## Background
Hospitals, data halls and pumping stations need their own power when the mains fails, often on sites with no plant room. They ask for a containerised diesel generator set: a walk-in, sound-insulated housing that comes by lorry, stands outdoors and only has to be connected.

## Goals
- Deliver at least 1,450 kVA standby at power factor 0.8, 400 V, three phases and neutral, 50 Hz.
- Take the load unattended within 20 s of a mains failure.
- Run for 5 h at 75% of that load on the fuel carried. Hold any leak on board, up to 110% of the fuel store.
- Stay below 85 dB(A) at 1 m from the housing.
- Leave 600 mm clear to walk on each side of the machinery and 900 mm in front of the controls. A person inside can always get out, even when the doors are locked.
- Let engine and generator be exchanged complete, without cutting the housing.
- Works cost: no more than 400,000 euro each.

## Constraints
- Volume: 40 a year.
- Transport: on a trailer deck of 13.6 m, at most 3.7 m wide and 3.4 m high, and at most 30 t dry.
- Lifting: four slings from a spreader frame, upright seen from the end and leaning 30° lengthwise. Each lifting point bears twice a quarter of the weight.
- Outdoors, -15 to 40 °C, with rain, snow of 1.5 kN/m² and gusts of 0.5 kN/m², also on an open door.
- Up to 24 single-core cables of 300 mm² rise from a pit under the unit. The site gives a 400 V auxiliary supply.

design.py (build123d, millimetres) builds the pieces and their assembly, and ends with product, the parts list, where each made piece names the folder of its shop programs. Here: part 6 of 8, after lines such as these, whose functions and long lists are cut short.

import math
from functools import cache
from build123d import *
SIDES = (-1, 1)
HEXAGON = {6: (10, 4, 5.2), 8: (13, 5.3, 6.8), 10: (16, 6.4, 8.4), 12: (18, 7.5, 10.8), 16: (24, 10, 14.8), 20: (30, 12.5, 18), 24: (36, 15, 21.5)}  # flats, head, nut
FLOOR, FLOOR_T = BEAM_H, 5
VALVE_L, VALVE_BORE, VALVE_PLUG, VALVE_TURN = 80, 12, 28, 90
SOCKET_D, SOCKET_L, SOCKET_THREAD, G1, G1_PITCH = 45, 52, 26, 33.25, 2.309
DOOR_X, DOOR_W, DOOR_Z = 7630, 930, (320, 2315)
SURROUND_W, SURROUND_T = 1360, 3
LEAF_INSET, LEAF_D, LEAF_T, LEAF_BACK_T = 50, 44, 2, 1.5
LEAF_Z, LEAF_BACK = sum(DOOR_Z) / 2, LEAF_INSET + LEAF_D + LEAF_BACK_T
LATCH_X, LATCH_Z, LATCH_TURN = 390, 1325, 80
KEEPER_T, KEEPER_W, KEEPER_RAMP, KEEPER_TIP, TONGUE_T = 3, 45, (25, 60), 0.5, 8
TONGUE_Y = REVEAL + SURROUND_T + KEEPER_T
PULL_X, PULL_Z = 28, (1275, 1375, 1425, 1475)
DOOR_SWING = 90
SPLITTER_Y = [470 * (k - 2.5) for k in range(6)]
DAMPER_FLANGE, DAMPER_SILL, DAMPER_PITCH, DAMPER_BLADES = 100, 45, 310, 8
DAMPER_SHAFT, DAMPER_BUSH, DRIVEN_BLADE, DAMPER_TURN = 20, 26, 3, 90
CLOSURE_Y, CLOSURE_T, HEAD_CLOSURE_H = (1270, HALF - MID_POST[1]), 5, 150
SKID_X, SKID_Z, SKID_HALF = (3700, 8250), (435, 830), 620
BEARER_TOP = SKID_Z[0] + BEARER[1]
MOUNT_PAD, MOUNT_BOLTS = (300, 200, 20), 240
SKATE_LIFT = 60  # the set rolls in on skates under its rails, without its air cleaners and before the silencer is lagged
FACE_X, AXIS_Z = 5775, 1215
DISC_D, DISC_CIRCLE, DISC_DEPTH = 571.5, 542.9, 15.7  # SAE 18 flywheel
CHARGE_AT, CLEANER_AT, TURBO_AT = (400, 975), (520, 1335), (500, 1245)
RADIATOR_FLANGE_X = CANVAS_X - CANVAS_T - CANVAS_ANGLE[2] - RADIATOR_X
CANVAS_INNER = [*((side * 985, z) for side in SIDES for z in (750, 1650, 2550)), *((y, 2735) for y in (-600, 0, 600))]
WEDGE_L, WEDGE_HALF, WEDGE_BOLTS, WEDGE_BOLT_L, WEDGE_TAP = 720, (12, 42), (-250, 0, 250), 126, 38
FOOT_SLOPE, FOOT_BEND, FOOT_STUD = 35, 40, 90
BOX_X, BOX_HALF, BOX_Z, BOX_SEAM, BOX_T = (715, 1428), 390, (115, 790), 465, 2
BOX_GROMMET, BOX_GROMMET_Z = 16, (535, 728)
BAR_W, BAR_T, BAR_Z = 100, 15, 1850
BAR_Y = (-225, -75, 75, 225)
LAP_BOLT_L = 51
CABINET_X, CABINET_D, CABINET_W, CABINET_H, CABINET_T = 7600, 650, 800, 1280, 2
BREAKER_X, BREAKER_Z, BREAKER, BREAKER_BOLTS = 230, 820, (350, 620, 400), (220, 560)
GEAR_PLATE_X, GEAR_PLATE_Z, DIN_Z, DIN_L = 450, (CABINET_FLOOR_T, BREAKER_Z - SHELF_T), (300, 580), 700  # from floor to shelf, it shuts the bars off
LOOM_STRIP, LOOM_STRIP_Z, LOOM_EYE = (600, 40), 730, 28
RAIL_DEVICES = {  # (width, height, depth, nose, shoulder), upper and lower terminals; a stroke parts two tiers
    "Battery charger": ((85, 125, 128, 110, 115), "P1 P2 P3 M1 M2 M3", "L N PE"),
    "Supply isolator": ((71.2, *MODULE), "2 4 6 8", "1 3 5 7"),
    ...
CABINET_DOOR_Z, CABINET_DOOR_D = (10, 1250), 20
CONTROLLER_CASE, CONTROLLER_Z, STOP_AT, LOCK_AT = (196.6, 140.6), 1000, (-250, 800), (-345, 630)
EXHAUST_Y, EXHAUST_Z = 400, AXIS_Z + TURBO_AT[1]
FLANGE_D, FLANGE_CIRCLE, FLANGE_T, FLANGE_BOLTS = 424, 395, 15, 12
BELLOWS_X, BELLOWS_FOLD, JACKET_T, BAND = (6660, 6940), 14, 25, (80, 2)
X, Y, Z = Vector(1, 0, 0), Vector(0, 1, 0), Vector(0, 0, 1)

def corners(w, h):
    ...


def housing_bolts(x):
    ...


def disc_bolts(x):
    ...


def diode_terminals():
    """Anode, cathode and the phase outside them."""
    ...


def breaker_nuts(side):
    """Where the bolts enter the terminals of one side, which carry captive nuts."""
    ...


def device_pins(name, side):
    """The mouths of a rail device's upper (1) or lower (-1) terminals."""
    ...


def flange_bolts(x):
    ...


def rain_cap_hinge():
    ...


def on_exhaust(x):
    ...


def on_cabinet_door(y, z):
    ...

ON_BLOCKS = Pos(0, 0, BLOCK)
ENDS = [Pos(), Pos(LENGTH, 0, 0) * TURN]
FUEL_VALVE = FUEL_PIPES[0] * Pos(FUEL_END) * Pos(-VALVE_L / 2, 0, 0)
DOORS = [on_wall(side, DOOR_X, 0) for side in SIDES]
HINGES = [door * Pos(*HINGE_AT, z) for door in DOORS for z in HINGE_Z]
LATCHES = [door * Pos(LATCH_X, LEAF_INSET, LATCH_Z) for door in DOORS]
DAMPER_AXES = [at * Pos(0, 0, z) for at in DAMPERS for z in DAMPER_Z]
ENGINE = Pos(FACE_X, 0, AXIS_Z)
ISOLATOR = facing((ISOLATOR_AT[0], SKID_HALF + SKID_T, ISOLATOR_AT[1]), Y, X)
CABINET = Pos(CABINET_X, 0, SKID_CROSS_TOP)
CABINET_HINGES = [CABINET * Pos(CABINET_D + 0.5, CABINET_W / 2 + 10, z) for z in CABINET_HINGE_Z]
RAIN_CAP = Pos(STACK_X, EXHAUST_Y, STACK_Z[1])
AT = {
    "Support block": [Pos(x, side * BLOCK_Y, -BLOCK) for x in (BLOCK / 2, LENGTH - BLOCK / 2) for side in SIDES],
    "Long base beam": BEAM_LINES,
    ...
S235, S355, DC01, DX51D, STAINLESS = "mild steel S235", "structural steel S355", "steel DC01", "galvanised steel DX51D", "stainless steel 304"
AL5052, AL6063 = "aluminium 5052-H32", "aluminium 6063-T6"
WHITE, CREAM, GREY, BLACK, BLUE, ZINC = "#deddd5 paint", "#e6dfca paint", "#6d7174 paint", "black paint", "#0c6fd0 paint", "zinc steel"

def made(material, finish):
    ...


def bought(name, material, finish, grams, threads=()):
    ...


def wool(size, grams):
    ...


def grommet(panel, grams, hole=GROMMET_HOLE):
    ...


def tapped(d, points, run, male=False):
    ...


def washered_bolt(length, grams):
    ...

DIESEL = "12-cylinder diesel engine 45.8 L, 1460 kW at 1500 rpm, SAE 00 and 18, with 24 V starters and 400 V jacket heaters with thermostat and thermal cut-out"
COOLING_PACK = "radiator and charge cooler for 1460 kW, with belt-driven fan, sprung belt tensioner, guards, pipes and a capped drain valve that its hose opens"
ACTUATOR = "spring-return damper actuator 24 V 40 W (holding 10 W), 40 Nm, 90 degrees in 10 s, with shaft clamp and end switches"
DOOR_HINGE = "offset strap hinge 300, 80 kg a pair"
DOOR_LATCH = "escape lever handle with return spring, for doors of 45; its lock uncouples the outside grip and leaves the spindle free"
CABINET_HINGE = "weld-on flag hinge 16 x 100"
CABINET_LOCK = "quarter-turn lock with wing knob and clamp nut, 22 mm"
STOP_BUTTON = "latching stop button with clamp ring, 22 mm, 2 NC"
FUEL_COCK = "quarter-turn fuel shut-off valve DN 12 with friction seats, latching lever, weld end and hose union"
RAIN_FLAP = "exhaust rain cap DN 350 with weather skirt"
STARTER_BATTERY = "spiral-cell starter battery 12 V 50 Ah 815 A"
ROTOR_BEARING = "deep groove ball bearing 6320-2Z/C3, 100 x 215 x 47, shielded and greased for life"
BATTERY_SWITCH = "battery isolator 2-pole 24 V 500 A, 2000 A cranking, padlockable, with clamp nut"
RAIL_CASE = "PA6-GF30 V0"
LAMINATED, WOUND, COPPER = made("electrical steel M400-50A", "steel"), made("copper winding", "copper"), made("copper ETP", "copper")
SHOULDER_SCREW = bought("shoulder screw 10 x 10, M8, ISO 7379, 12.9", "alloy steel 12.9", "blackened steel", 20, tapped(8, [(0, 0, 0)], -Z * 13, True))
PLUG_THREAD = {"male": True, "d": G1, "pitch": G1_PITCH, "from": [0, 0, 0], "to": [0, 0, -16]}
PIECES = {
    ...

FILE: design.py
    "Fill pipe": bought("double-walled steel pipe 33.7 in 42.4, bent to the fill pipe's drawing", S235, BLACK, 12900),
    "Dump pipe": bought("double-walled steel pipe 33.7 in 42.4, bent to the dump pipe's drawing", S235, BLACK, 13600),
    "Dump elbow": bought("weld elbow DN 25, R 38", S235, GREY, 120),
    "Fuel pipe": made(S235, BLACK),
    "Hose union": bought("weld-on hose union DN 12", S235, ZINC, 120),
    "Fuel valve body": bought(FUEL_COCK, S235, ZINC, 620),
    "Fuel valve lever": bought(FUEL_COCK, STAINLESS, "red paint", 215),
    "Fuel pipe stand": made(S235, GREY),
    "Pipe cover": made(S235, "yellow paint"),
    "Pipe cover screw": {"bought": "ISO7045 M6x16"},
    "Vent pipe": made(S235, BLACK),
    "Port bend": bought("weld elbow DN 25, R 38, with one long leg", S235, GREY, 210),
    "Port socket": {**made(S235, WHITE), "threads": [{**PLUG_THREAD, "male": False, "to": [0, 0, -SOCKET_THREAD]}]},
    "Port plug": bought("hexagon head plug G1", "steel", "blackened steel", 230, [PLUG_THREAD]),
    "Level gauge": bought("float level gauge with high and low switches, G1, 310 long", "aluminium", "aluminium", 600, [PLUG_THREAD]),
    "Leak switch": bought("float leak switch, G1, 310 long", "aluminium", "aluminium", 600, [PLUG_THREAD]),
    "Port tray": made(S235, WHITE),
    "Right corner post": made(S235, WHITE),
    "Left corner post": made(S235, WHITE),
    "Mid post": made(S235, WHITE),
    "Louvre post": made(S235, WHITE),
    "End header": made(S235, WHITE),
    "Long top rail": made(S235, WHITE),
    "Short top rail": made(S235, WHITE),
    "Rail cover": made(S235, WHITE),
    "Corner cover": made(S235, WHITE),
    "Roof bow": made(S235, GREY),
    "Wall sheet": made(S235, WHITE),
    "Port wall sheet": made(S235, WHITE),
    "Short wall sheet": made(S235, WHITE),
    "Filler strip": made(S235, WHITE),
    "Roof sheet": made(S235, WHITE),
    "Stack roof sheet": made(S235, WHITE),
    "Roof sleeve": made(S235, WHITE),
    "Long girt": made(S235, GREY),
    "Short girt": made(S235, GREY),
    "Long wall wool": wool("slabs 4052 x 1135 x 40", 18400),
    "Short wall wool": wool("slab 1010 x 1135 x 40", 4600),
    "Duct wool": wool("duct slabs 2024 x 2560 x 40, faced", 20700),
    "Wall lining": made(DX51D, ZINC),
    "Port lining": made(DX51D, ZINC),
    "Lamp lining": made(DX51D, ZINC),
    "Lamp backing": made(DX51D, ZINC),
    "Cover strip": made(DX51D, ZINC),
    "Lining screw": {"bought": "TAPPING 4.8x13"},
    "Roof wool": wool("slab 490 x 2780 x 75", 10200),
    "Stack roof wool": wool("slab 490 x 2780 x 75, cut round the sleeve", 9200),
    "Ceiling panel": made(DX51D, ZINC),
    "Stack ceiling panel": made(DX51D, ZINC),
    "Ceiling screw": {"bought": "ISO7045 M5x10"},
    "Lamp": bought("weatherproof luminaire 230 V 36 W, 1270 long", "PC", "white plastic", 2400),
    "Lamp screw": {"bought": "ISO7045 M5x10"},
    "Trunking": bought("steel cable trunking 75 x 50 with lid", "steel", ZINC, 5800),
    "Conduit": bought("steel conduit 20, twin run with saddles", "steel", ZINC, 3100),
    "Cable tray": bought("slotted cable tray 75 x 15, 6 m, with spacers", "steel", ZINC, 4600),
    "Cable tray screw": {"bought": "ISO7045 M6x20"},
    "Trunking screw": {"bought": "ISO7045 M6x16"},
    "Alarm": bought("alarm beacon with sounder 24 V 5 W, wall mounted", "PC", "#7d141c plastic", 450),
    "Alarm screw": {"bought": "ISO7045 M5x16"},
    "Left louvre jamb": made(AL5052, WHITE),
    "Right louvre jamb": made(AL5052, WHITE),
    "Louvre rail": made(AL5052, WHITE),
    "Mullion": made(AL5052, WHITE),
    "End blade": made(AL6063, WHITE),
    "End bird screen": bought("aluminium bird mesh 2680 x 2727", AL5052, "dark grey paint", 3300),
    "Louvre bolt": {"bought": "ISO4017 M8x16"},
    "Side louvre frame": made(AL5052, WHITE),
    "Side blade": made(AL6063, WHITE),
    "Side bird screen": bought("aluminium bird mesh 356 x 2384", AL5052, "dark grey paint", 480),
    "Door surround": made(S235, WHITE),
    "Hinge jamb": made(S235, WHITE),
    "Lock jamb": made(S235, WHITE),
    "Door head": made(S235, WHITE),
    "Threshold": made(S235, WHITE),
    "Door bay lining": made(S235, WHITE),
    "Alarm grommet": grommet(SURROUND_T, 2.2),
    "Door seal": bought("self-adhesive EPDM sponge strip 18 x 10", "foam", "black rubber", 150),
    "Keeper": made(STAINLESS, "stainless"),
    "Door leaf": made(S235, WHITE),
    "Hinge backing": made(S235, WHITE),
    "Leaf rail": made(S235, WHITE),
    "Door wool": wool("slab 878 x 1903 x 42", 7000),
    "Door back": made(S235, WHITE),
    "Hinge base": bought(DOOR_HINGE, STAINLESS, "dark grey stainless", 480),
    "Hinge strap": bought(DOOR_HINGE, STAINLESS, "dark grey stainless", 2400),
    "Strap bolt": {"bought": "ISO4017 M8x20"},
    "Jamb bolt": {"bought": "ISO4017 M8x16"},
    "Latch case": bought(DOOR_LATCH, "zinc", BLACK, 1300, tapped(6, [(0, 0, side * 32) for side in SIDES], -Y * 18)),
    "Latch lever": bought(DOOR_LATCH, "zinc", BLACK, 900, tapped(12, [(0, TONGUE_Y - LEAF_INSET + TONGUE_T - 0.5, 0)], Y * 14.5, True)),
    "Latch bolt": {"bought": "ISO4017 M6x60"},
    "Latch tongue": made(S235, ZINC),
    "Tongue nut": {"bought": "ISO4032 M12"},
    "Pull handle": bought("pull handle on a back plate, 240 long", "aluminium", "aluminium", 360, tapped(6, [(0, 0, z - LEAF_Z) for z in PULL_Z], Y * 12)),
    "Pull screw": {"bought": "ISO7380 M6x55"},
    "Door stay": made(S235, ZINC),
    "Leaf stay lug": made(S235, WHITE),
    "Frame stay lug": made(S235, WHITE),
    "Stay pivot": SHOULDER_SCREW,
    "Stay pin": SHOULDER_SCREW,
    "Splitter face": made(DX51D, ZINC),
    "Splitter wool": wool("slabs 1538 x 2718 x 256, faced", 106000),
    "Splitter angle": made(S235, ZINC),
    "Splitter stop": made(S235, GREY),
    "Angle screw": {"bought": "ISO4017 M6x12"},
    "Splitter screw": {"bought": "TAPPING 6.3x19"},
    "Damper closure": made(S235, GREY),
    "Actuator closure": made(S235, GREY),
    "Actuator cover": made(S235, GREY),
    "Actuator cover screw": {"bought": "ISO7045 M6x10"},
    "Closure grommet": grommet(CLOSURE_T, 2.1),
    "Head closure": made(S235, GREY),
    "Damper stile": made(DX51D, ZINC),
    "Damper rail": made(DX51D, ZINC),
    "Damper blade": made(DX51D, ZINC),
    "Damper shaft": made(S235, GREY),
    "Damper bush": bought("flanged sintered bush 20 x 26 x 15, flange 32 x 3", "sintered bronze SINT-A50, oil-soaked", "bronze, brass-coloured", 27),
    "Damper crank": made(S235, GREY),
    "Crank pin": SHOULDER_SCREW,
    "Damper link": made(S235, GREY),
    "Actuator case": bought(ACTUATOR, "aluminium", "orange paint", 4300),
    "Actuator clamp": bought(ACTUATOR, "steel", ZINC, 500),
    "Actuator screw": {"bought": "ISO4017 M6x16"},
    "Damper screw": {"bought": "ISO4017 M6x12"},
    "Canvas stile": made(S235, BLACK),
    "Canvas rail": made(S235, BLACK),
    "Radiator canvas": made("fabric", "#1b2033 fabric"),
    "Canvas screw": {"bought": "ISO7045 M6x10"},
    "Left skid rail": made(S235, CREAM),
    "Right skid rail": made(S235, CREAM),
    "Skid boss": made(S235, CREAM),
    "Left radiator bearer": made(S235, CREAM),
    "Right radiator bearer": made(S235, CREAM),
    "Bearer tie": made(S235, CREAM),
    "Skid cross member": made(S235, CREAM),
    "Skid bulkhead": made(S235, CREAM),
    "Skid lifting plate": made(S235, CREAM),
    "Pump pedestal": made(S235, CREAM),
    "Front pedestal": made(S235, CREAM),
    "Rear pedestal": made(S235, CREAM),
    "Pedestal cap": made(S235, CREAM),
    "Foot pad": made(S235, CREAM),
    "Drip tray": made(S235, CREAM),
    "Spring mount": bought("enclosed spring mount 1500 kg, stud M20", "cast iron", GREY, 13000, tapped(20, [(0, 0, SKID_Z[0] - FLOOR - MOUNT_PAD[2])], Z * 60, True)),
    "Mount bolt": {"bought": "ISO4017 M16x30"},
    "Mount nut": {"bought": "ISO4032 M20"},
    "Crankcase": bought(DIESEL, "cast iron", BLUE, 1950000, tapped(12, housing_bolts(0), -X * 30)),
    "Barring cap": bought(DIESEL, "PP", "red plastic", 40),
    "Crankshaft": bought(DIESEL, "steel", "blackened steel", 880000, tapped(16, disc_bolts(-DISC_DEPTH), -X * 35)),
    "Sump": bought(DIESEL, "aluminium", BLUE, 130000),
    "Cylinder bank": bought(DIESEL, "cast iron", BLUE, 660000),
    "Oil coolers": bought(DIESEL, "aluminium", BLUE, 120000),
    "Spin-on filters": bought(DIESEL, "steel", "white paint", 9000),
    "Fuel filter": bought(DIESEL, "aluminium", BLUE, 7000),
    "Water pump": bought(DIESEL, "cast iron", BLUE, 55000),
    "Charge pipes": bought(DIESEL, "aluminium", BLUE, 90000),
    "Air cleaner": bought("air cleaner 550 x 490 with paper element, outlet 180 with band clamp", "steel", BLUE, 25000),
    "Exhaust manifold": bought(DIESEL, "cast iron", "#8a5a3c paint", 240000, tapped(12, [(x, y + EXHAUST_Y, z + TURBO_AT[1]) for x, y, z in flange_bolts(BELLOWS_X[0] - FACE_X)], -X * FLANGE_T)),
    "Turbo bracket": bought(DIESEL, "cast iron", BLUE, 110000),
    "Turbo oil pipes": bought(DIESEL, "steel", BLUE, 9000),
    "Breather hose": bought(DIESEL, "silicone", "#2448b8 plastic", 1000),
    "Starter": bought(DIESEL, "steel", BLACK, 33000),
    "Charging alternator": bought(DIESEL, "aluminium", "aluminium", 10000),
    "Jacket heater": bought(DIESEL, "aluminium", "aluminium", 6000),
    "Engine bolt": {"bought": "ISO4017 M20x50"},
    "Drain pump": bought("semi-rotary hand pump G1/2, with outlet cap", "cast iron", "aluminium", 3200),
    "Pump bolt": {"bought": "ISO4017 M8x20"},
    "Left turbo guard": made(DC01, BLACK),
    "Right turbo guard": made(DC01, BLACK),
    "Guard top": made(DC01, BLACK),
    "Guard side": made(DC01, BLACK),
    "Guard cleat": made(S235, BLACK),
    "Guard post": made(S235, BLACK),
    "Guard pad": made(S235, BLACK),
    "Riser guard": made(DC01, BLACK),
    "Riser guard screw": {"bought": "TAPPING 4.8x13"},
    "Guard side bolt": {"bought": "ISO4017 M8x12"},
    "Guard foot bolt": {"bought": "ISO4017 M10x60", "finish": BLUE},
    "Radiator": bought(COOLING_PACK, "steel", BLACK, 1130000, tapped(6, [(RADIATOR_FLANGE_X, y, z - BEARER_TOP) for y, z in CANVAS_INNER], X * 4)),
    "Fan guard": bought(COOLING_PACK, "steel", "#2c2e33 paint", 100000),
    "Fan": bought(COOLING_PACK, "aluminium", "aluminium", 100000),
    "Belt tensioner": bought(COOLING_PACK, "steel", BLACK, 5000),
    "Jockey pulley": bought(COOLING_PACK, "aluminium", "aluminium", 4300),
    "Radiator pipes": bought(COOLING_PACK, "steel", BLACK, 70000),
    "Fan belt": bought("ribbed belt 21 PL 2070", "rubber", "black rubber", 1700),
    "Radiator bolt": {"bought": "ISO4017 M20x50"},
    "Radiator nut": {"bought": "ISO4032 M20"},
    "Stator shell": made(S235, BLUE),
    "Front ring": made(S235, BLUE),
    "Rear ring": made(S235, BLUE),
    "Alternator foot": made(S235, BLUE),
    "Foot gusset": made(S235, BLUE),
    "Foot stud": {"bought": f"ROD M24x{FOOT_STUD}"},
    "Foot washer": {"bought": "ISO7089 M24"},
    "Foot nut": {"bought": "ISO7040 M24"},
    "Shell boss": {"folder": "earth_boss", **made(S235, BLUE)},
    "Star point bolt": {"bought": "ISO4017 M12x16"},
    "Frame earth bolt": {"bought": "ISO4017 M12x16"},
    "Landing bar": made(S235, "steel"),
    "Stator core": LAMINATED,
    "Stator winding": WOUND,
    "Rotor shaft": made("steel C45", "steel"),
    "Shaft key": bought("parallel key DIN6885 A 36 x 20 x 200, steel C45", "steel C45", "steel", 1085),
    "Core key": bought("parallel key DIN6885 A 40 x 22 x 200, steel C45", "steel C45", "steel", 1320),
    "Rotor core": LAMINATED,
    "Cage plate": COPPER,
    "Cage bar": COPPER,
    "Coil support": made(S355, "#8a3324 paint"),
    "Field coil": WOUND,
    "Coil wedge": made("G10 laminate", "#9db06a plastic"),
    "Wedge bolt": washered_bolt(WEDGE_BOLT_L, 265),
    "Coupling hub": made("steel C45", "steel"),
    "Coupling disc": made("spring steel", "steel"),
    "Disc clamp ring": made(S355, "steel"),
    "Hub bolt": bought("hexagon screw M24 x 60, 10.9", "alloy steel 10.9", "blackened steel", 330, tapped(24, [(0, 0, 0)], -Z * 60, True)),
    "Disc bolt": {"bought": "ISO4017 M16x35"},
    "Shaft fan": made("aluminium A356", "aluminium"),
    "Shaft fan bolt": {"bought": "ISO4017 M12x30"},
    "Adaptor": made("ductile iron", BLUE),
    "Housing bolt": {"bought": "ISO4017 M12x50", "finish": BLUE},
    "Adaptor bolt": {"bought": "ISO4017 M12x50", "finish": BLUE},
    "Fan screen": made(DC01, BLUE),
    "Screen bolt": {"bought": "ISO4017 M6x12"},
    "Screen screw": {"bought": "ISO4017 M6x12", "finish": BLUE},
    "Screen nut": {"bought": "ISO4032 M6"},
    "End shield": made("cast iron", BLUE),
    "Shield bolt": {"bought": "ISO4017 M12x50", "finish": BLUE},
    "Bearing inner ring": bought(ROTOR_BEARING, "bearing steel 100Cr6", "steel", 2300),
    "Bearing outer ring": bought(ROTOR_BEARING, "bearing steel 100Cr6", "steel", 4900),
    "Exciter core": LAMINATED,
    "Exciter coil": WOUND,
    "Exciter bolt": {"bought": "ISO4017 M10x90"},
    "Armature core": LAMINATED,
    "Armature winding": WOUND,
    "Diode carrier": made("aluminium 6061-T6", "aluminium"),
    "Carrier bolt": {"bought": "ISO4017 M8x90"},
    "Diode module": bought("dual diode module 34 mm, 160 A 1600 V", "PBT-GF30 V0", "black plastic", 165, tapped(5, diode_terminals(), -Z * 12)),
    "Diode screw": {"bought": "ISO4762 M6x16"},
    "Minus ring": COPPER,
    "Plus ring": COPPER,
    "Rectifier screw": {"bought": "ISO7045 M5x10"},
    "Surge suppressor": bought("disc varistor 34 mm, 460 V, with solder straps", "zinc oxide with copper straps", "blue plastic", 30),
    "Cowl flange": made(S235, BLUE),
    "Cowl band": made(DC01, BLUE),
    "Cowl grille": made(DC01, BLUE),
    "Terminal box front": made(S235, BLUE),
    "Terminal box rear": made(S235, BLUE),
    "Tie rail": made(S235, BLUE),
    "Terminal box panel": made(DC01, BLUE),
    "Plain box panel": made(DC01, BLUE),
    "Box grommet": grommet(BOX_T, 1.5, BOX_GROMMET),
    "Louvred panel": made(DC01, BLUE),
    "Terminal box lid": made(DC01, BLUE),
    "Box screw": {"bought": "ISO4017 M6x12", "finish": BLUE},
    "Regulator board": made("FR4", "green plastic"),
    "Board standoff": {"bought": "STANDOFF M4x16"},
    "Board screw": {"bought": "ISO7045 M4x10"},
    "Inner riser": COPPER,
    "Outer riser": COPPER,
    "Busbar": COPPER,
    "Flexible link": bought("copper braid 1500 mm2, 2500 A, with pressed ends 100 x 15, 400 long", "copper ETP", "copper", 5500),
    "Sensing fuse": bought("stud fuse holder M6 with fuse 10x38, 2 A 500 V 120 kA", RAIL_CASE, "black plastic", 45, tapped(6, [(0, 0, 0)], -Z * 10, True)),
    "Neutral tap": bought("stud holder M6 with solid link 10x38", RAIL_CASE, "blue plastic", 45, tapped(6, [(0, 0, 0)], -Z * 10, True)),
    "Outgoing bar": COPPER,
    "Lap bolt": washered_bolt(LAP_BOLT_L, 148),
    "Lap nut": {"bought": "ISO4032 M16"},
    "Bar comb": made("GPO-3 laminate", "#a5281e plastic"),
    "Comb screw": {"bought": "ISO7045 M5x16"},
    "Current transformer": bought("current transformer 2500/5, class F, window 100.5 x 15.5", "PBT-GF30 V0 with iron and copper", "black plastic", 989.3, tapped(5, [(65, 0, 15)], -X * 14.75)),
    "Transformer screw": {"bought": "ISO7045 M5x20"},
    "Bus duct half": made(DC01, CREAM),
    "Cabinet shell": made(DC01, CREAM),
    "Cabinet floor": made(S235, CREAM),
    "Cabinet bolt": {"bought": "ISO4017 M12x20"},
    "Entry plate": made(AL5052, "aluminium"),
    "Entry plate bolt": {"bought": "ISO4017 M6x12"},
    "Cabinet lid": made(DC01, CREAM),
    "Cabinet lid screw": {"bought": "TAPPING 4.8x13"},
    "Cable cover": made(DC01, CREAM),
    "Cable cover screw": {"bought": "TAPPING 4.8x13"},
    "Breaker shelf": made(DC01, CREAM),
    "Breaker barrier": made(DC01, CREAM),
    "Air breaker": bought("air circuit breaker 4-pole 2500 A 65 kA, fixed, motor 24 V", "BMC", "dark grey plastic", 92000, tapped(10, [(BREAKER[0] / 2 + x, y, 0) for x, y in corners(*BREAKER_BOLTS)], Z * 25)
                          + [thread for side in SIDES for thread in tapped(16, breaker_nuts(side), Y * side * (BAR_T + HEXAGON[16][2]))]),
    "Breaker bolt": {"bought": "ISO4017 M10x20"},
    "Comb cleat": made(DC01, CREAM),
    "Gear plate": made(DC01, CREAM),
    "Loom grommet": bought("rubber grommet strip for a 600 x 40 window, six ways of 28, 2 mm panel", "rubber", "black rubber", 160),
    "DIN rail": bought("DIN rail 35 x 7.5, 700 long", "steel", ZINC, 250),
    "Rail screw": {"bought": "TAPPING 4.8x13"},
    "Battery charger": bought("lead-acid battery charger 24 V 20 A 580 W, float 27.3 V, boost 28.8 V, with blocking diode", RAIL_CASE, "light grey plastic", 1039.1),
    "Supply isolator": bought("circuit breaker 4-pole C20 400 V", RAIL_CASE, "light grey plastic", 270),
    "Heater breaker": bought("circuit breaker 3-pole C10 400 V", RAIL_CASE, "light grey plastic", 200),
    "Auxiliary breaker": bought("circuit breaker 1-pole C10 230 V", RAIL_CASE, "light grey plastic", 67.3),
    "Heater contactor": bought("contactor 3-pole 25 A, coil 24 V DC", RAIL_CASE, "light grey plastic", 253.7),
    "Stop relay": bought("safety relay 24 V", RAIL_CASE, "yellow plastic", 192.7),
    "Interface relay": bought("interface relay 24 V 6 A", RAIL_CASE, "light grey plastic", 29.3),
    "Speed governor": bought("electronic speed control unit 24 V, isochronous, for a magnetic pick-up and a 6 A actuator, with speed output", RAIL_CASE, "black plastic", 320),
    "Terminal row": bought("rail terminals 4 mm2 32 A, block of 14", RAIL_CASE, "light grey plastic", 121),
    "Earth terminals": bought("rail earth terminals 4 mm2, block of 12", RAIL_CASE, "green plastic", 150),
    "Wire duct": bought("slotted wiring duct 60 x 80 with lid, self-adhesive, 720 long", "PVC", "grey plastic", 450),
    "Loom post": made(S235, CREAM),
    "Bonding bolt": {"bought": "ISO4017 M12x30"},
    "Bonding nut": {"bought": "ISO4032 M12"},
    "Conduit gland": bought("conduit gland M40 with clamp nut", "PA6", "black plastic", 40),
    "Cabinet door": made(DC01, CREAM),
    "Door loom bar": made(S235, CREAM),
    "Door earth bolt": {"bought": "ISO4017 M6x12"},
    "Cabinet hinge pin": bought(CABINET_HINGE, S235, CREAM, 125),
    "Cabinet hinge barrel": bought(CABINET_HINGE, S235, CREAM, 85),
    "Controller": bought("generator set controller 24 V 10 W with spring clips, cut-out 197 x 141", "PC V0 with boards", "black plastic", 800),
    "Stop button body": bought(STOP_BUTTON, "PA6", "yellow plastic", 50),
    "Stop button head": bought(STOP_BUTTON, "PA6", "red plastic", 14),
    "Cabinet lock body": bought(CABINET_LOCK, "zinc", "chrome", 55),
    "Cabinet lock knob": bought(CABINET_LOCK, "zinc", BLACK, 70, tapped(6, [(0, 0, -CABINET_DOOR_D - CABINET_T - 2.8)], Z * 13)),
    "Cabinet lock cam": made(S235, ZINC),
    "Cam bolt": {"bought": "ISO4017 M6x12"},
    "Exhaust bellows": bought("exhaust bellows DN 350, one flange and one plain end, 280 long", STAINLESS, "stainless", 14000),
    "Bellows bolt": {"bought": "ISO4017 M12x30"},
    "Bellows jacket": bought("laced insulating jacket for a DN 350 bellows, with collar 780, glass cloth", "mineral wool felt", "light grey fabric", 4500),
    "Exhaust clamp": bought("exhaust band clamp DN 350, 80 wide, with sealing strip", STAINLESS, "stainless", 1800),
    "Silencer inlet": made(STAINLESS, "stainless"),
    "Silencer core": made(STAINLESS, "stainless"),
    "Silencer baffle": made(STAINLESS, "stainless"),
    "Silencer end": made(STAINLESS, "stainless"),
    "Condensate drain": bought("weld socket G1/2 with hexagon plug", STAINLESS, "stainless", 110),
    "Silencer wool": wool("pipe section 357 x 167, 647 long, for 700 C", 22000),
    "Silencer shell": made(STAINLESS, "stainless"),
    "Silencer lagging": bought("mineral wool lagging mat 2330 x 1740 x 40, foil faced", "mineral wool felt", "light grey fabric", 21000),
    "Rear lagging": bought("insulating cap 780 x 65 in glass cloth", "mineral wool felt", "light grey fabric", 4000),
    "Exhaust stack": made(STAINLESS, "stainless"),
    "Silencer hanger": made(STAINLESS, "stainless"),
    "Sliding hanger": made(STAINLESS, "stainless"),
    "Hanger lug": made(S235, GREY),
    "Hanger bolt": {"bought": "ISO4017 M12x30"},
    "Hanger pin": bought("shoulder screw 16 x 40, M12, ISO 7379, A2", STAINLESS, "stainless", 118, tapped(12, [(0, 0, 0)], -Z * 18, True)),
    "Rain cap collar": bought(RAIN_FLAP, STAINLESS, "stainless", 1900),
    "Rain cap flap": bought(RAIN_FLAP, STAINLESS, "stainless", 2100),
    "Battery case": bought(STARTER_BATTERY, "PP", "#45484d plastic", 16000),
    "Battery top": bought(STARTER_BATTERY, "PP", "#d0202c plastic", 1200),
    "Plus clamp": bought("battery post clamp +, for 70 mm2, with pinch bolt and insulating boot", "brass", "red plastic", 150),
    "Minus clamp": bought("battery post clamp -, for 70 mm2, with pinch bolt and insulating boot", "brass", "black plastic", 150),
    "Battery tray": made(S235, CREAM),
    "Battery stop": made(S235, CREAM),
    "Tray leg": made(S235, CREAM),
    "Tray bolt": {"bought": "ISO4017 M8x12"},
    "Battery hold-down": made(S235, CREAM),
    "Hold-down bolt": {"bought": "ISO4017 M6x12"},
    "Isolator body": bought(BATTERY_SWITCH, RAIL_CASE, "black plastic", 1200),
    "Isolator handle": bought(BATTERY_SWITCH, RAIL_CASE, "red plastic", 95),
    "Starter relay box": bought("relay and fuse box 24 V: start relay 100 A, strip fuses 60 A from each string and from the charging alternator, 25 A to the cabinet", RAIL_CASE, "black plastic", 1100),
    "Relay box screw": {"bought": "ISO7045 M6x16"},
}


# ---------------------------------------------------------------- order of assembly


def copies(*names):
    return [f"{name}-{k + 1}" for name in names for k in range(len(AT[name]))]


def share(k, of, *names):
    """The copies that belong to the k-th of several like units."""
    return [copy for name in names for n in [len(AT[name]) // of] for copy in copies(name)[k * n:(k + 1) * n]]


def place_of(copy):
    name, _, number = copy.rpartition("-")
    return AT[name][int(number) - 1]


def spot(place, *point):
    """A point of a place, in the product's frame."""
    return [round(v, 3) for v in (ON_BLOCKS * place * Pos(*point)).position]


def way_of(place, way=Z):
    return [round(v, 4) + 0.0 for v in (place * Pos(way)).position - place.position]


def put(names, *moves):
    """One step; the moves lead from the place outward."""
    if len(moves) > 1:
        return [{"put": names, "path": [list(move) for move in moves]}]
    return [{"put": names, **({"from": list(moves[0].normalized()), "travel": moves[0].length} if moves else {})}]


def singly(names, *moves):
    return [step for name in names for step in put([name], *moves)]


def sideways(names, travel, *then, how=put):
    """Each side's copies from that side, or from the middle if travel is negative."""
    return [step for side in SIDES for chosen in [[n for n in names if place_of(n).position.Y * side > 0]] if chosen for step in how(chosen, Y * side * travel, *then)]


def fasten(names, travel, aside=0, *then):
    """Fasteners, each along its own axis; with aside, brought there from its own side."""
    ways = {}
    for name in names:
        ways.setdefault((tuple(way_of(place_of(name))), aside if place_of(name).position.Y > 0 else -aside), []).append(name)
    return [step for (way, shift), alike in ways.items() for step in put(alike, Vector(way) * travel, *([Y * shift] if shift else []), *then)]


def fasten_round(names, travel, centre, reach, aside, *then):
    """A circle of bolts about a line along x, each brought in along its own radius."""
    steps = []
    for name in names:
        _, y, z = place_of(name).position - centre.position
        last = -LIFT if z < 0 and not then else Y * math.copysign(aside, y)
        steps += put([name], Vector(way_of(place_of(name))) * travel, Vector(0, y, z).normalized() * reach, last, *then)
    return steps


def by_door(names, first):
    return [step for name in names for step in put([name], first, X * (DOOR_X - place_of(name).position.X), -Y * 4000)]


def by_walkway(names, first):
    """Carried in through the inlet end and past the set."""
    return [step for name in names for _, y, z in [place_of(name).position] for step in put([name], first, Y * (math.copysign(1150, y) - y), Z * (1800 - z), INLET)]


def upright(names):
    """Full-height linings, carried in through the outlet end and along their wall."""
    return [step for name in names for x, y, _ in [place_of(name).position] for step in put([name], Y * (math.copysign(1200, y) - y), X * (1200 - x), -Z * 50, OUTLET)]


def formed(names, how):
    return [{"put": names, "in_place": how}]


def group(name, *steps):
    return [{"group": name, "steps": sum(steps, [])}]


LIFT, OUTLET, INLET = Z * 3500, -X * 13000, X * 13000
END_WAYS, END_NAMES, SIDE_NAMES = (OUTLET, INLET), ("outlet", "inlet"), ("near", "far")

def base_steps():
    return sum([
        group("tank", put(copies("Tank trough")), put(copies("Tank front", "Tank end", "Tank baffle", "Cable trunk"), LIFT), put(copies("Tank foot"), -LIFT)),
        put(copies("Long base beam")[:1]), put(copies("Short base beam")[:1], LIFT), put(copies("End sill", "Cross member", "End bearer", "Tank bearer"), -Y * 3500),
        singly(["Long base beam-2", "Short base beam-2"], -Y * 500),
        sideways(copies("Beam end plate", "Lug stiffener", "Earth boss")[:-2], 300), sideways(copies("Lug plate"), 300), sideways(copies("Lifting lug"), 300),
        put(copies("Leak basin"), LIFT), put(["@tank"], LIFT), singly(copies("Fill pipe", "Dump pipe"), -X * 45, -LIFT), singly(copies("Dump elbow", "Tank lid"), LIFT),
        singly(copies("Outlet floor", "Inlet floor", "Floor plate", "Port floor plate", "Trunk floor plate", "Tank floor plate"), LIFT),
        put(copies("Corner packer", "Mount pad", "Long mount pad", "Splitter stop", "Trunk flange", "Fuel pipe stand", "Tank hatch") + ["Port socket-5"] + copies("Earth boss")[4:], LIFT), put(copies("Fuel pipe"), LIFT),
    ], [])


def lamp_panel(k):
    name, (lining, backing) = f"{SIDE_NAMES[k]} lamp panel", share(k, 2, "Lamp lining", "Lamp backing")
    return group(name, put([lining]), put([backing], Y * SIDES[k] * 100)) + [{**upright([lining])[0], "put": [f"@{name}"]}]


def shell_steps():
    return sum([
        put(copies(*POSTS, "Mid post", "Hinge jamb", "Lock jamb"), LIFT), put(copies("Louvre post", "Threshold", "Door head"), LIFT),
        sideways(copies("Door surround"), 500), singly(copies("Wall sheet", "Port wall sheet", "Short wall sheet", "Filler strip"), LIFT),
        put(copies("Port tray"), -Y * 400), put(copies("Port socket")[:4], -Y * 400), put(copies("Hose union", "Port bend"), LIFT), put(copies("Fuel valve body", "Fuel valve lever"), LIFT),
        sideways(copies(*GIRTS), -200, LIFT), put(copies("Damper closure", "Actuator closure"), LIFT),
        put(copies("Long top rail", "End header"), LIFT), put(copies("Short top rail"), LIFT), sideways(copies("Rail cover", "Corner cover"), 300),
        put(copies("Roof bow"), LIFT), put(copies("Hanger lug"), -Z * 100, OUTLET), singly(copies("Roof sheet", "Stack roof sheet"), LIFT), put(copies("Roof sleeve"), LIFT),
        sideways(copies(*WALL_WOOLS), -250, OUTLET), upright(copies("Wall lining", "Port lining")), *(lamp_panel(k) for k in range(2)),
        sideways(copies("Cover strip"), -250, OUTLET), fasten(copies("Lining screw"), 250),
        by_door(copies(*ROOF_WOOLS, *CEILINGS), -Z * 900), fasten(copies("Ceiling screw"), 300), upright(copies("Door bay lining")),
        sideways(copies("Alarm grommet"), -200, OUTLET), fasten(copies("Closure grommet"), 40, -300, OUTLET),
        *(put([cover], -X * side * 60, -Y * 300, OUTLET) for cover, side in zip(copies("Actuator cover"), SIDES)), fasten(copies("Actuator cover screw"), 60, -300, OUTLET),
        by_door(copies("Trunking", "Conduit"), -Z * 900), fasten(copies("Trunking screw"), 300),
        upright(copies("Canvas stile")), by_door(["Canvas rail-1"], Z * 900), by_door(["Canvas rail-2"], -Z * 900), sideways(copies("Keeper", "Frame stay lug"), -300, OUTLET),
        put(copies("Cable tray"), -Z * 300, OUTLET), fasten(copies("Cable tray screw"), 300), put(["Vent pipe-1", "Port socket-6"], Z * 400, -Y * 300, OUTLET),
    ], [])


def alternator_steps():
    back, forward = X * 2200, -X * 2200
    return sum([
        group("stator", put(copies("Stator core")), put(copies("Landing bar"), back), formed(copies("Stator winding"), "wound")),
        group("hub", put(copies("Coupling hub")), put(copies("Shaft fan"), back), fasten(copies("Shaft fan bolt"), 140)),
        group("poles", put(copies("Rotor core")), put(["Cage plate-1"], forward), put(["Cage plate-2"], back), put(copies("Cage bar", "Coil support"), back)),
        group("rotor", put(copies("Rotor shaft")), put(copies("Core key"), LIFT), put(["@poles"], back), formed(copies("Field coil"), "wound"),
              fasten(copies("Coil wedge"), 200), fasten(copies("Wedge bolt"), 200), put(["Shaft key-1"], LIFT), put(["@hub"], forward),
              singly(copies("Disc clamp ring", "Coupling disc")[::-1], forward), fasten(copies("Hub bolt"), 80), put(copies("Bearing inner ring", "Bearing outer ring"), back)),
        group("armature", put(copies("Armature core")), formed(copies("Armature winding"), "wound"), put(copies("Diode carrier"), back), fasten(copies("Carrier bolt"), 120)),
        group("exciter", put(copies("Exciter core")), formed(copies("Exciter coil"), "wound")),
        group("rectifier rings", put(copies("Surge suppressor")), put(copies("Minus ring", "Plus ring"), forward)),
        group("cowl", put(copies("Cowl band")), put(copies("Cowl flange"), forward), put(copies("Cowl grille"), back)),
        *(group(f"bar {k + 1}", put([f"Flexible link-{k + 1}"]), singly([f"Busbar-{k + 1}", *copies("Current transformer")[k:k + 1]], forward)) for k in range(len(BAR_Y))),
        group("alternator", put(copies("Stator shell")), put(copies("Front ring"), forward), put(copies("Rear ring"), back), fasten(copies("Shell boss"), 200),
              put(copies("Foot gusset"), -LIFT), put(copies("Alternator foot"), -LIFT), put(copies("Terminal box rear"), LIFT), singly(copies("Tie rail", "Terminal box front"), -X * 40, LIFT),
              put(["@stator"], back), put(["@rotor"], forward),
              put(copies("Adaptor"), forward), fasten_round(copies("Adaptor bolt"), 60, ENGINE, 60, 2000), put(copies("End shield"), back),
              put(["@armature"], back), put(["@exciter"], back), fasten(copies("Exciter bolt"), 200),
              put(copies("Diode module"), back), fasten(copies("Diode screw"), 60),
              put(["@rectifier rings"], back), fasten(copies("Rectifier screw"), 60), put(["@cowl"], back), fasten(copies("Shield bolt"), 320),
              fasten(copies("Star point bolt", "Frame earth bolt"), 60), put(copies("Board standoff"), forward), put(copies("Conduit gland")[-1:], -X * 40, LIFT), put(copies("Regulator board"), X * 60, LIFT), fasten(copies("Board screw"), 60),
              put(["Bar comb-1"], -X * 60, LIFT), fasten(share(0, 2, "Comb screw"), 60), put(copies("Inner riser", "Outer riser"), LIFT),
              singly([f"@bar {k}" for k in (1, 3, 4, 2)], back), fasten(share(0, 3, "Lap bolt"), 55), fasten(copies("Lap nut"), 25), fasten(copies("Sensing fuse", "Neutral tap"), 30),
              fasten(copies("Transformer screw"), 300)),
    ], [])


def cabinet_steps():
    out, under = X * 1000, -Z * 80
    return group(
        "cabinet door", put(copies("Cabinet door")), put(copies("Door loom bar"), -out), fasten(copies("Door earth bolt"), 100), put(copies("Controller"), out), put(copies("Stop button body", "Stop button head"), out),
        put(copies("Cabinet lock body", "Cabinet lock knob"), out),
    ) + group(
        "cabinet", put(copies("Cabinet floor")), put(copies("Cabinet shell"), LIFT), singly(copies("Bus duct half"), -out),
        put(copies("Comb cleat", "Gear plate"), LIFT), put(copies("Bar comb")[1:], LIFT), fasten(copies("Comb screw")[4:], 30), put(copies("Breaker shelf"), LIFT), put(copies("Loom post"), out),
        put(copies("Breaker barrier"), LIFT), put(copies("Air breaker"), out), fasten(copies("Breaker bolt")[:2], 300, 0, -Y * 1500), fasten(copies("Breaker bolt")[2:], 70, 0, out),
        put(copies("Outgoing bar"), LIFT), fasten(share(2, 3, "Lap bolt"), 55),
        put(copies("DIN rail"), X * 40, under, out), fasten(copies("Rail screw"), 40, 0, under, out), singly(copies(*RAIL_DEVICES), out), put(copies("Conduit gland")[:-1], -out),
        put(copies("Loom grommet"), out),
    )


def set_steps():
    unit = lambda name: copies(*(piece for piece, entry in PIECES.items() if entry.get("bought") == name))
    guard = group("guard", put(copies("Guard top")), put(copies(*GUARDS), -LIFT), put(copies("Guard cleat", "Guard pad"), -X * 1500), put(copies("Guard post"), -X * 1500))
    return alternator_steps() + cabinet_steps() + guard + group(
        "set", put(copies("Left skid rail")), put(copies("Skid cross member", "Drip tray"), -Y * 2000), singly(copies("Skid bulkhead", "Right skid rail"), -Y * 2000),
        put(["Bearer tie-3"], OUTLET), sideways(copies("Skid lifting plate", "Skid boss"), 600), sideways(copies("Left radiator bearer", "Right radiator bearer"), 600), put(copies("Bearer tie")[:2], LIFT),
        put(copies("Pump pedestal", "Front pedestal", "Rear pedestal", "Foot pad"), LIFT), put(copies("Pedestal cap"), LIFT),
        put(copies("Spring mount"), -LIFT), fasten(copies("Mount nut")[:2], 60, 600), fasten(copies("Mount nut")[2:], 200, 600), put(copies("Drain pump"), -Y * 600), fasten(copies("Pump bolt"), 400),
        put(unit(DIESEL), LIFT), fasten(copies("Engine bolt"), 60), put(unit(BATTERY_SWITCH), Y * 600), put(copies("Starter relay box"), Y * 600), fasten(copies("Relay box screw"), 100, 600),
        put(["@alternator"], X * 150, INLET), fasten_round(copies("Housing bolt"), 60, ENGINE, 55, 2000), fasten_round(copies("Disc bolt"), 80, ENGINE, 205, 2000),
        *(fasten(copies(name), 110, 600) for name in ("Foot stud", "Foot washer", "Foot nut")),
        put(["Fan screen-1"], Z * 90, X * 350, Z * 370, Y * 2000), put(["Fan screen-2"], -LIFT), fasten(copies("Screen bolt"), 30), fasten(copies("Screen nut"), 30), fasten(copies("Screen screw"), 30),
        put(unit(COOLING_PACK), OUTLET), fasten(copies("Radiator bolt"), 60), fasten(copies("Radiator nut"), 40), formed(copies("Fan belt"), "wound"),
        put(["@guard"], INLET), fasten(copies("Guard foot bolt"), 70, 800), sideways(copies("Riser guard"), 800), fasten(copies("Riser guard screw"), 30, 800),
        sideways(copies("Guard side"), 600), fasten(copies("Guard side bolt"), 400),
        put(["@cabinet"], INLET), group("entry plate", put(copies("Entry plate")), put(["Supply gland-2"], -LIFT)), put(["@entry plate"], -LIFT), fasten(copies("Entry plate bolt"), 60),
        fasten(copies("Bonding bolt"), 60), fasten(copies("Bonding nut"), 60), put(copies("Wire duct"), INLET), fasten(copies("Cabinet bolt"), 30), fasten(share(1, 3, "Lap bolt"), 55),
        put(["@cabinet door"], INLET), *(put(share(k, 2, "Cabinet hinge pin", "Cabinet hinge barrel"), Y * 800) for k in range(2)),
        put(copies("Cabinet lock cam"), -X * 20), fasten(copies("Cam bolt"), 20), put(copies("Cabinet lid"), LIFT), fasten(copies("Cabinet lid screw"), 30),
        put(copies("Cable cover"), -Y * 800), fasten(copies("Cable cover screw"), 400),
        sideways(copies("Terminal box panel", "Plain box panel", "Louvred panel"), 800), fasten(copies("Box grommet"), 400), put(copies("Terminal box lid"), Z * 60, INLET), fasten(copies("Box screw"), 30),
    )


def plant_steps():
    along = X * 2500
    return sum([
        group("silencer core", put(copies("Silencer core")), put(["Silencer baffle-2"], -along), put(copies("Silencer wool"), along), put(["Silencer baffle-3"], along)),
        group("silencer", put(copies("Silencer shell")), put(["@silencer core"], along), put(["Silencer baffle-1"], -along), singly(copies("Silencer inlet", "Exhaust clamp", "Exhaust bellows"), -along),
              put(copies("Silencer hanger", "Sliding hanger", "Exhaust stack"), LIFT), put(copies("Silencer end"), along), put(copies("Condensate drain"), along)),
        put(["@silencer"], -Z * 210, OUTLET), *(put(share(k, 2, "Hanger bolt", "Hanger pin"), X * 70, Y * side * 150, INLET) for k, side in enumerate(SIDES)),
        group("battery stand", put(copies("Battery tray")), put(copies("Tray leg"), -LIFT), put(copies("Battery stop"), LIFT)),
        fasten(copies("Earth bolt"), 200), put(["@set"], Z * SKATE_LIFT, OUTLET), fasten(copies("Mount bolt")[:4], 60, 200, OUTLET), fasten(copies("Mount bolt")[4:6], 80, 400, OUTLET),
        fasten(["Mount bolt-7"], 80, 120, Z * 100, Y * 280, OUTLET), fasten(copies("Mount bolt")[7:], 80, 400, OUTLET),
        *(put([cleaner], -X * 45, Y * side * 525, X * (DOOR_X - FACE_X + 520), -Z * 1000, Y * side * 3000) for cleaner, side in zip(copies("Air cleaner"), SIDES)),
        put(copies("Pipe cover"), INLET), fasten(copies("Pipe cover screw"), 30),
        fasten_round(copies("Bellows bolt"), 40, on_exhaust(0), 60, 520, INLET),
        *(formed(copies(name), "wound") for name in ("Silencer lagging", "Bellows jacket")), put(copies("Rear lagging"), INLET),
        put(copies("Rain cap collar", "Rain cap flap"), LIFT),
        put(["@battery stand"], Z * 10 - Y * 180, X * 2100, Z * 1000, INLET), fasten(copies("Tray bolt"), 20),
        *(put(share(k, 4, "Battery case", "Battery top"), -Y * 20, Z * 900, INLET) for k in range(4)),
        put(copies("Battery hold-down"), Z * 50, -Y * 20, Z * 850, INLET), fasten(copies("Hold-down bolt"), 60), put(copies("Plus clamp", "Minus clamp"), Z * 900, INLET),
        group("gland plate", put(copies("Gland plate")), put(["Supply gland-1"], LIFT)), put(["@gland plate"], Z * 20, INLET), fasten(copies("Gland plate bolt"), 20),
        fasten(copies("Level gauge", "Leak switch"), 400, -400, INLET), fasten(copies("Port plug"), 400),
        sideways(copies("Lamp"), -300, INLET), fasten(copies("Lamp screw"), 30),
        formed(copies("Radiator canvas"), "opened"), by_walkway(copies("Canvas screw"), X * 30),
    ], [])


def air_steps(k):
    """Damper, splitters and louvre of one end."""
    out, name, mine = END_WAYS[k], END_NAMES[k], lambda *names: share(k, 2, *names)
    left, right, count = Y * 3000, Vector(way_of(ENDS[k], -Y)) * 3000, len(SPLITTER_Y)
    angle = lambda n, clear: put(share(3 * k + n, 6, "Splitter angle"), clear * 100, out) + fasten(share(3 * k + n, 6, "Angle screw"), 100, 0, out)
    splitters = []
    for n in range(k * count, (k + 1) * count):
        first, second = share(n, 2 * count, "Splitter face")
        splitters += group(f"splitter {n + 1}", put([first]), singly([f"Splitter wool-{n + 1}", second], -out.normalized() * 2000))
        splitters += put([f"@splitter {n + 1}"], out)
    return sum([
        put(mine("Head closure"), -Z * 300, out),
        group(f"{name} damper", put(mine("Damper stile")[:1]), put(mine("Damper rail"), left), put(mine("Damper stile")[1:], left), put(mine("Damper shaft"), left),
              put(mine("Damper blade"), -out), fasten(mine("Damper bush"), 150), put(mine("Damper crank"), -left), put(mine("Damper link"), -left), fasten(mine("Crank pin"), 150),
              put(mine("Actuator case", "Actuator clamp"), left), fasten(mine("Actuator screw"), 150)),
        put([f"@{name} damper"], out), fasten(mine("Damper screw"), 300),
        angle(0, -Z), splitters, angle(1, Z), angle(2, -Z), fasten(mine("Splitter screw"), 30),
        group(f"{name} louvre", put(mine("Left louvre jamb")), put(mine("Louvre rail"), right), put(mine("Mullion"), out), put(mine("End blade"), right),
              put(mine("Right louvre jamb"), right), put(mine("End bird screen"), -out)),
        put([f"@{name} louvre"], out), fasten(share(k, 4, "Louvre bolt"), 30, 0, out),
    ], [])


def side_steps(k):
    """Side louvre and door of one wall."""
    out, name, mine = Y * SIDES[k] * 600, SIDE_NAMES[k], lambda *names: share(k, 2, *names)
    return sum([
        group(f"{name} side louvre", put(mine("Side louvre frame")), put(mine("Side blade"), -out), put(mine("Side bird screen"), -out)), put([f"@{name} side louvre"], out),
        fasten(share(2 + k, 4, "Louvre bolt"), 200), put(mine("Door seal"), out),
        group(f"{name} door", put(mine("Door leaf")), put(mine("Hinge backing", "Leaf rail"), -out), put(mine("Door wool"), -out), put(mine("Door back"), -out), put(mine("Leaf stay lug", "Pull handle"), -out),
              *(put(share(2 * k + n, 4, "Hinge base", "Hinge strap"), out) for n in range(2)), put(mine("Latch case", "Latch lever"), out), fasten(mine("Strap bolt", "Pull screw", "Latch bolt"), 200)),
        put([f"@{name} door"], out), fasten(mine("Jamb bolt"), 25), put(mine("Latch tongue"), -out / 2, INLET), fasten(mine("Tongue nut"), 300, 0, INLET),
        put(mine("Door stay"), -out / 2, INLET), fasten(mine("Stay pivot", "Stay pin"), 40, -300, INLET), put(mine("Alarm"), out), fasten(mine("Alarm screw"), 200),
    ], [])


BEAMS, POSTS, RAILS = ("Long base beam", "Short base beam"), ("Right corner post", "Left corner post"), ("Long top rail", "Short top rail")
FLOORS, WALLS, ROOF = ("Floor plate", "Port floor plate", "Trunk floor plate", "Tank floor plate"), ("Wall sheet", "Port wall sheet", "Short wall sheet"), ("Roof sheet", "Stack roof sheet")
UPRIGHTS, JAMBS = ("Mid post", "Door surround"), ("Left louvre jamb", "Right louvre jamb")
SKID_RAILS, BEARERS, GUARDS = ("Left skid rail", "Right skid rail"), ("Left radiator bearer", "Right radiator bearer"), ("Left turbo guard", "Right turbo guard")
ROOF_WOOLS, CEILINGS = ("Roof wool", "Stack roof wool"), ("Ceiling panel", "Stack ceiling panel")
GIRTS, WALL_WOOLS = ("Long girt", "Short girt"), ("Long wall wool", "Short wall wool", "Duct wool")
PEDESTALS = ("Pump pedestal", "Front pedestal", "Rear pedestal")

# Copies of the first pieces are joined to those copies of the second that they touch. Welds are MIG, on the splitters plug welds;
# the braids are press-welded to their bars; risers and cage are silver-brazed by torch;
# the windings are bonded by their varnish, and the lagging by high-temperature cement.
JOINS = {
    "weld": [
        (BEAMS, BEAMS), (("Beam end plate", "Lug stiffener", "Lug plate", "Earth boss", "End sill", "Cross member", "End bearer", "Tank bearer", "Outlet floor", "Inlet floor", *FLOORS), BEAMS),
        ("Lifting lug", "Lug plate"), ("Corner packer", "End sill"), (FLOORS, FLOORS), (("Outlet floor", "Inlet floor", *FLOORS), ("Cross member", "End bearer")),
        (("Mount pad", "Long mount pad", "Fuel pipe stand", "Canvas rail", "Earth boss"), FLOORS), ("Splitter stop", ("Outlet floor", "Inlet floor")), ("Canvas rail", "Canvas stile"),
        (("Tank front", "Tank end", "Tank baffle", "Tank lid", "Cable trunk", "Tank foot"), "Tank trough"), (("Tank front", "Tank end", "Cable trunk"), "Tank lid"), ("Trunk flange", "Cable trunk"),
        (("Tank bearer", "Cross member", "Cable trunk"), "Leak basin"), (("Fill pipe", "Dump pipe"), ("Tank front", "Leak basin", "Port floor plate")),
        (["Port bend-1", "Dump elbow-1"], "Dump pipe"), (["Port bend-2"], "Fill pipe"),
        (("Fuel pipe", "Vent pipe", "Port socket", "Tank hatch", "Trunk floor plate", "Tank floor plate"), "Tank lid"), (["Vent pipe-1", "Port socket-6"], "Tank floor plate"),
        (("Port tray", "Port bend"), "Port socket"), ("Port tray", ("Port wall sheet", *BEAMS)),
        ("Hose union", ("Fuel pipe", "Port socket")), ("Fuel valve body", "Fuel pipe"),
        ((*POSTS, *UPRIGHTS, *WALLS), (*BEAMS, *RAILS)), (WALLS, (*WALLS, *POSTS, *UPRIGHTS)), (RAILS, RAILS), (("End header", "Corner cover"), POSTS), (("Rail cover", "Roof bow"), RAILS),
        (ROOF, (*ROOF, *RAILS, "End header", "Roof bow", "Head closure")), ("Roof sleeve", "Stack roof sheet"), ("Hanger lug", "Roof bow"), (GIRTS, WALLS), (("Damper closure", "Actuator closure"), "Mid post"),
        ("Louvre post", (*POSTS, "Wall sheet", *RAILS)), ("Filler strip", ("Wall sheet", "Door surround", *RAILS)), (("Hinge jamb", "Lock jamb"), ("Door surround", *RAILS)), ("Threshold", BEAMS),
        (("Door head", "Threshold"), ("Hinge jamb", "Lock jamb")), ("Door bay lining", ("Hinge jamb", "Lock jamb", "Door head")), (("Keeper", "Frame stay lug"), "Door bay lining"),
        (("Hinge backing", "Leaf rail", "Door back"), "Door leaf"), (("Leaf rail", "Leaf stay lug"), "Door back"), ("Lamp backing", "Lamp lining"),
        (("Louvre rail", "End blade"), (*JAMBS, "Mullion")), ("End bird screen", JAMBS), (("Side blade", "Side bird screen"), "Side louvre frame"),
        ("Splitter face", "Splitter face"), ("Damper rail", "Damper stile"), (("Damper blade", "Damper crank"), "Damper shaft"),
        (("Skid cross member", "Skid bulkhead", "Drip tray", "Bearer tie", "Skid lifting plate", "Skid boss", *PEDESTALS), SKID_RAILS), (("Bearer tie", "Skid lifting plate"), BEARERS), ("Pedestal cap", PEDESTALS), ("Foot pad", "Skid cross member"),
        (("Guard top", "Guard pad"), GUARDS), ("Guard cleat", ("Guard top", "Guard post")), (copies("Guard cleat")[::2], GUARDS),
        (("Front ring", "Rear ring", "Alternator foot", "Foot gusset", "Terminal box front", "Terminal box rear", "Landing bar", "Shell boss"), "Stator shell"), ("Foot gusset", "Alternator foot"), ("Landing bar", "Stator core"),
        (("Cowl flange", "Cowl grille"), "Cowl band"), ("Flexible link", "Busbar"), ("Tie rail", ("Terminal box front", "Terminal box rear")),
        (("Cabinet floor", "Bus duct half", "Comb cleat", "Gear plate", "Breaker shelf", "Cabinet hinge pin"), "Cabinet shell"), (("Cabinet hinge barrel", "Door loom bar"), "Cabinet door"),
        (("Loom post", "Breaker barrier"), "Breaker shelf"), ("Breaker barrier", "Cabinet shell"),
        (("Silencer baffle", "Silencer end", "Silencer hanger", "Sliding hanger", "Exhaust stack"), "Silencer shell"), ("Silencer baffle", ("Silencer inlet", "Silencer core")), ("Rain cap collar", "Exhaust stack"),
        ("Condensate drain", "Silencer end"), (("Tray leg", "Battery stop"), "Battery tray"),
    ],
    "glue": [
        (WALL_WOOLS, WALLS), (ROOF_WOOLS, CEILINGS), ("Door wool", "Door leaf"), ("Door seal", "Door bay lining"), ("Silencer lagging", ("Silencer shell", "Rear lagging")), ("Wire duct", "Gear plate"),
        ("Stator winding", "Stator core"), (("Field coil", "Coil support"), "Rotor core"), ("Exciter coil", "Exciter core"), ("Armature winding", "Armature core"),
    ],
    "press": [(("Rotor core", "Coupling hub", "Bearing inner ring", "Armature core"), "Rotor shaft"), ("Damper bush", "Damper stile"), ("Board standoff", "Terminal box front")],
    "solder": [(("Inner riser", "Outer riser"), "Stator winding"), ("Cage bar", "Cage plate"), ("Surge suppressor", ("Minus ring", "Plus ring"))],
    "clamp": [("Actuator clamp", "Damper shaft"), ("Conduit gland", ("Cabinet shell", "Terminal box front")), (("Stop button body", "Cabinet lock body"), "Cabinet door"),
              ("Supply gland", ("Gland plate", "Entry plate")), (("Plus clamp", "Minus clamp"), "Battery top"), ("Isolator body", "Left skid rail"),
              ("Air cleaner", "Charge pipes"), ("Exhaust clamp", ("Exhaust bellows", "Silencer inlet"))],
    "snap": [(RAIL_DEVICES, "DIN rail"), ("Controller", "Cabinet door"), ("Alarm grommet", "Door bay lining"), ("Closure grommet", "Actuator closure"), ("Box grommet", "Terminal box panel"), ("Loom grommet", "Gear plate")],
    "rests": [("End sill", "Support block")],
}


def joins(boxes):
    def touch(a, b):
        shared = sorted(min(boxes[a][1][k], boxes[b][1][k]) - max(boxes[a][0][k], boxes[b][0][k]) for k in range(3))
        return shared[0] > -0.1 and shared[1] > 0.1

    found = {}
    for kind, pairs in JOINS.items():
        for pair in pairs:
            first, second = (names if isinstance(names, list) else copies(names) if isinstance(names, str) else copies(*names) for names in pair)
            found |= {frozenset((a, b)): [a, b, kind] for a in first for b in second if a != b and touch(a, b)}
    return list(found.values())


# ---------------------------------------------------------------- motion


def hinge(name, on, place, way, travel=None, **more):
    """A hinge that moves the body of its own name."""
    return {"name": name, "type": "hinge", "on": on, "moves": name, "at": spot(place), "axis": way_of(place, way), **({"range": [0, travel]} if travel else {}), **more}


BODIES = {
    "housing": copies("Long base beam"),
    "crankshaft": copies("Crankshaft", "Coupling disc", "Disc bolt", "Hub bolt", "Coupling hub", "Shaft key", "Rotor shaft", "Rotor core", "Field coil", "Coil wedge", "Wedge bolt", "Shaft fan", "Shaft fan bolt",
                         "Disc clamp ring", "Core key", "Cage plate", "Cage bar", "Coil support", "Carrier bolt",
                         "Bearing inner ring", "Armature core", "Armature winding", "Diode carrier", "Diode module", "Diode screw", "Minus ring", "Plus ring", "Rectifier screw", "Surge suppressor"),
    "fan": copies("Fan"),
    "jockey": copies("Jockey pulley"),
    "battery isolator": copies("Isolator handle"),
    "rain flap": copies("Rain cap flap"),
    "fuel valve": copies("Fuel valve lever"),
    "cabinet door": copies("Cabinet door", "Door loom bar", "Door earth bolt", "Cabinet hinge barrel", "Controller", "Stop button body", "Cabinet lock body"),
    "cabinet lock": copies("Cabinet lock knob", "Cabinet lock cam", "Cam bolt"),
    "stop button": copies("Stop button head"),
}
JOINTS = [
    hinge("crankshaft", "housing", ENGINE, X),
    hinge("fan", "housing", AT["Fan"][0], X),
    hinge("jockey", "housing", AT["Jockey pulley"][0], X),
    hinge("battery isolator", "housing", ISOLATOR, Z, 90, holds_by=copies("Isolator body", "Isolator handle")),
    hinge("rain flap", "housing", RAIN_CAP * Pos(rain_cap_hinge()), Y, 80, holds_by="load"),
    hinge("fuel valve", "housing", FUEL_VALVE, Z, VALVE_TURN, holds_by=copies("Fuel valve body", "Fuel valve lever")),
    hinge("cabinet door", "housing", CABINET_HINGES[0], Z, 173, after={"cabinet lock": 90}, holds_by="hand", lifts_off=True),
    hinge("cabinet lock", "cabinet door", on_cabinet_door(*LOCK_AT), Z, 90, holds_by=copies("Cabinet lock body", "Cabinet lock knob")),
    {**hinge("stop button", "cabinet door", on_cabinet_door(*STOP_AT), -Z, 5, holds_by=copies("Stop button body", "Stop button head")), "type": "slide"},
]
LOOPS, STOPS = [], []
for k, (side, door) in enumerate(zip(SIDE_NAMES, DOORS)):
    leaf, lever, stay = (f"{side} {body}" for body in ("door", "lever", "stay"))
    BODIES[leaf] = share(k, 2, "Door leaf", "Hinge backing", "Leaf rail", "Door wool", "Door back", "Hinge strap", "Strap bolt", "Latch case", "Latch bolt", "Pull handle", "Pull screw", "Leaf stay lug", "Stay pivot")
    BODIES[lever] = share(k, 2, "Latch lever", "Latch tongue", "Tongue nut")
    BODIES[stay] = share(k, 2, "Door stay")
    JOINTS += [
        hinge(leaf, "housing", HINGES[2 * k], -Z, DOOR_SWING, after={lever: LATCH_TURN}, holds_by="hand"),
        hinge(lever, leaf, LATCHES[k], -Y, LATCH_TURN, holds_by=share(k, 2, "Latch case", "Latch lever")),
        hinge(stay, leaf, AT["Stay pivot"][k], Z),
    ]
    LOOPS.append({"between": [stay, "housing"], "type": "slot", "at": spot(AT["Stay pin"][k], 0, 0, 5), "axis": [0, 0, 1], "along": way_of(AT["Door stay"][k], X)})
    STOPS.append({"joint": leaf, "at": DOOR_SWING, "between": share(k, 2, "Door stay", "Stay pin")})
for k, end in enumerate(END_NAMES):
    driven, link = f"{end} damper", f"{end} link"
    for n in range(DAMPER_BLADES):
        body, index = driven if n == DRIVEN_BLADE else f"{end} blade {n + 1}", k * DAMPER_BLADES + n
        BODIES[body] = share(index, 2 * DAMPER_BLADES, "Damper blade", "Damper shaft", "Damper crank", "Crank pin")
        JOINTS.append(hinge(body, "housing", DAMPER_AXES[index], -Y, DAMPER_TURN if body == driven else None))
        if body != driven:
            LOOPS.append({"between": [link, body], "at": spot(AT["Crank pin"][index], 0, 0, 5), "axis": [0, 1, 0]})
    BODIES[driven] += share(k, 2, "Actuator clamp")
    BODIES[link] = share(k, 2, "Damper link")
    JOINTS.append(hinge(link, driven, AT["Crank pin"][k * DAMPER_BLADES + DRIVEN_BLADE] * Pos(0, 0, 5), Z))


# ---------------------------------------------------------------- wiring
# 400 V, 2380 A from the stator: risers, busbars, braids, air breaker, outgoing bars; the site's load cables come up through the gland plate.
# The star point is earthed once, on a boss of the stator's shell; shell and cabinet are bonded to the base, whose bosses take the site's earth: all 240 mm2, for 7.1 kA over 10 s.
# 24 V from two strings of two batteries, each to its own starter on 70 mm2, 800 A while cranking; the isolator breaks both minus leads.
# The relay box beside the starters fuses both strings, feeds the solenoids' coils and takes the charging alternator's 28 V, 40 A.
# 24 V, 20 A between the relay box's 25 A fuse and the cabinet's charger and controller, with the crank signal: start loom, terminal row 2.
# The speed governor is fed through the stop relay; it reads the pick-up on a screened pair and drives the actuator, 24 V 6 A.
# Actuator, and oil and coolant senders to the controller: engine loom, row 1.
# 400 V, 12 A from the site's auxiliary supply: two jacket heaters of 3 kW by their contactor, heater loom, row 4; charger and lamps on 230 V.
# Excitation: auxiliary winding, regulator, exciter field 4 A; armature, rotating bridge, main field 100 A. Sensing is fused on the risers; metering goes to row 5.
# The controller flashes the exciter's field from the battery, 24 V 1 A for 5 s at most after the engine has fired: metering loom, row 5.
# Row 6 is bridged into two commons: 24 V behind the control breaker on 1 to 4, and minus on 5 to 14.
# Room loom, row 3: two damper actuators 24 V, 40 W for 10 s and 10 W holding, with end switches, two alarms 24 V 5 W, the tank's level and leak switches, two lamps 230 V 36 W.


def wire_end(copy, by, at, out, row=None, **more):
    """A harness's end, in the coordinates of the copy that it lands on."""
    place = place_of(copy)
    return {"on": copy, "by": by, "at": spot(place, *at), "out": way_of(place, out), **({"row": way_of(place, row)} if row else {}), **more}


def pinned(copy, by, pins, out, **more):
    """An end whose wires land on named terminals."""
    middle = sum(map(Vector, pins.values()), Vector()) / len(pins)
    return wire_end(copy, by, middle, out, pins={pin: spot(place_of(copy), *at) for pin, at in pins.items()}, **more)


def terminals(row, count=12, **more):
    return pinned(f"Terminal row-{row}", "ferrule", dict(list(device_pins("Terminal row", 1).items())[:count]), Y, **more)


def hold(place, at, along, **how):
    return {**how, "at": spot(place, *at), "along": way_of(place, along)}


def led(place, *points):
    return [spot(place, *point) for point in points]


def through_gear_plate(y):
    return led(CABINET, *((GEAR_PLATE_X + x, y, LOOM_STRIP_Z) for x in (-50, 5)))
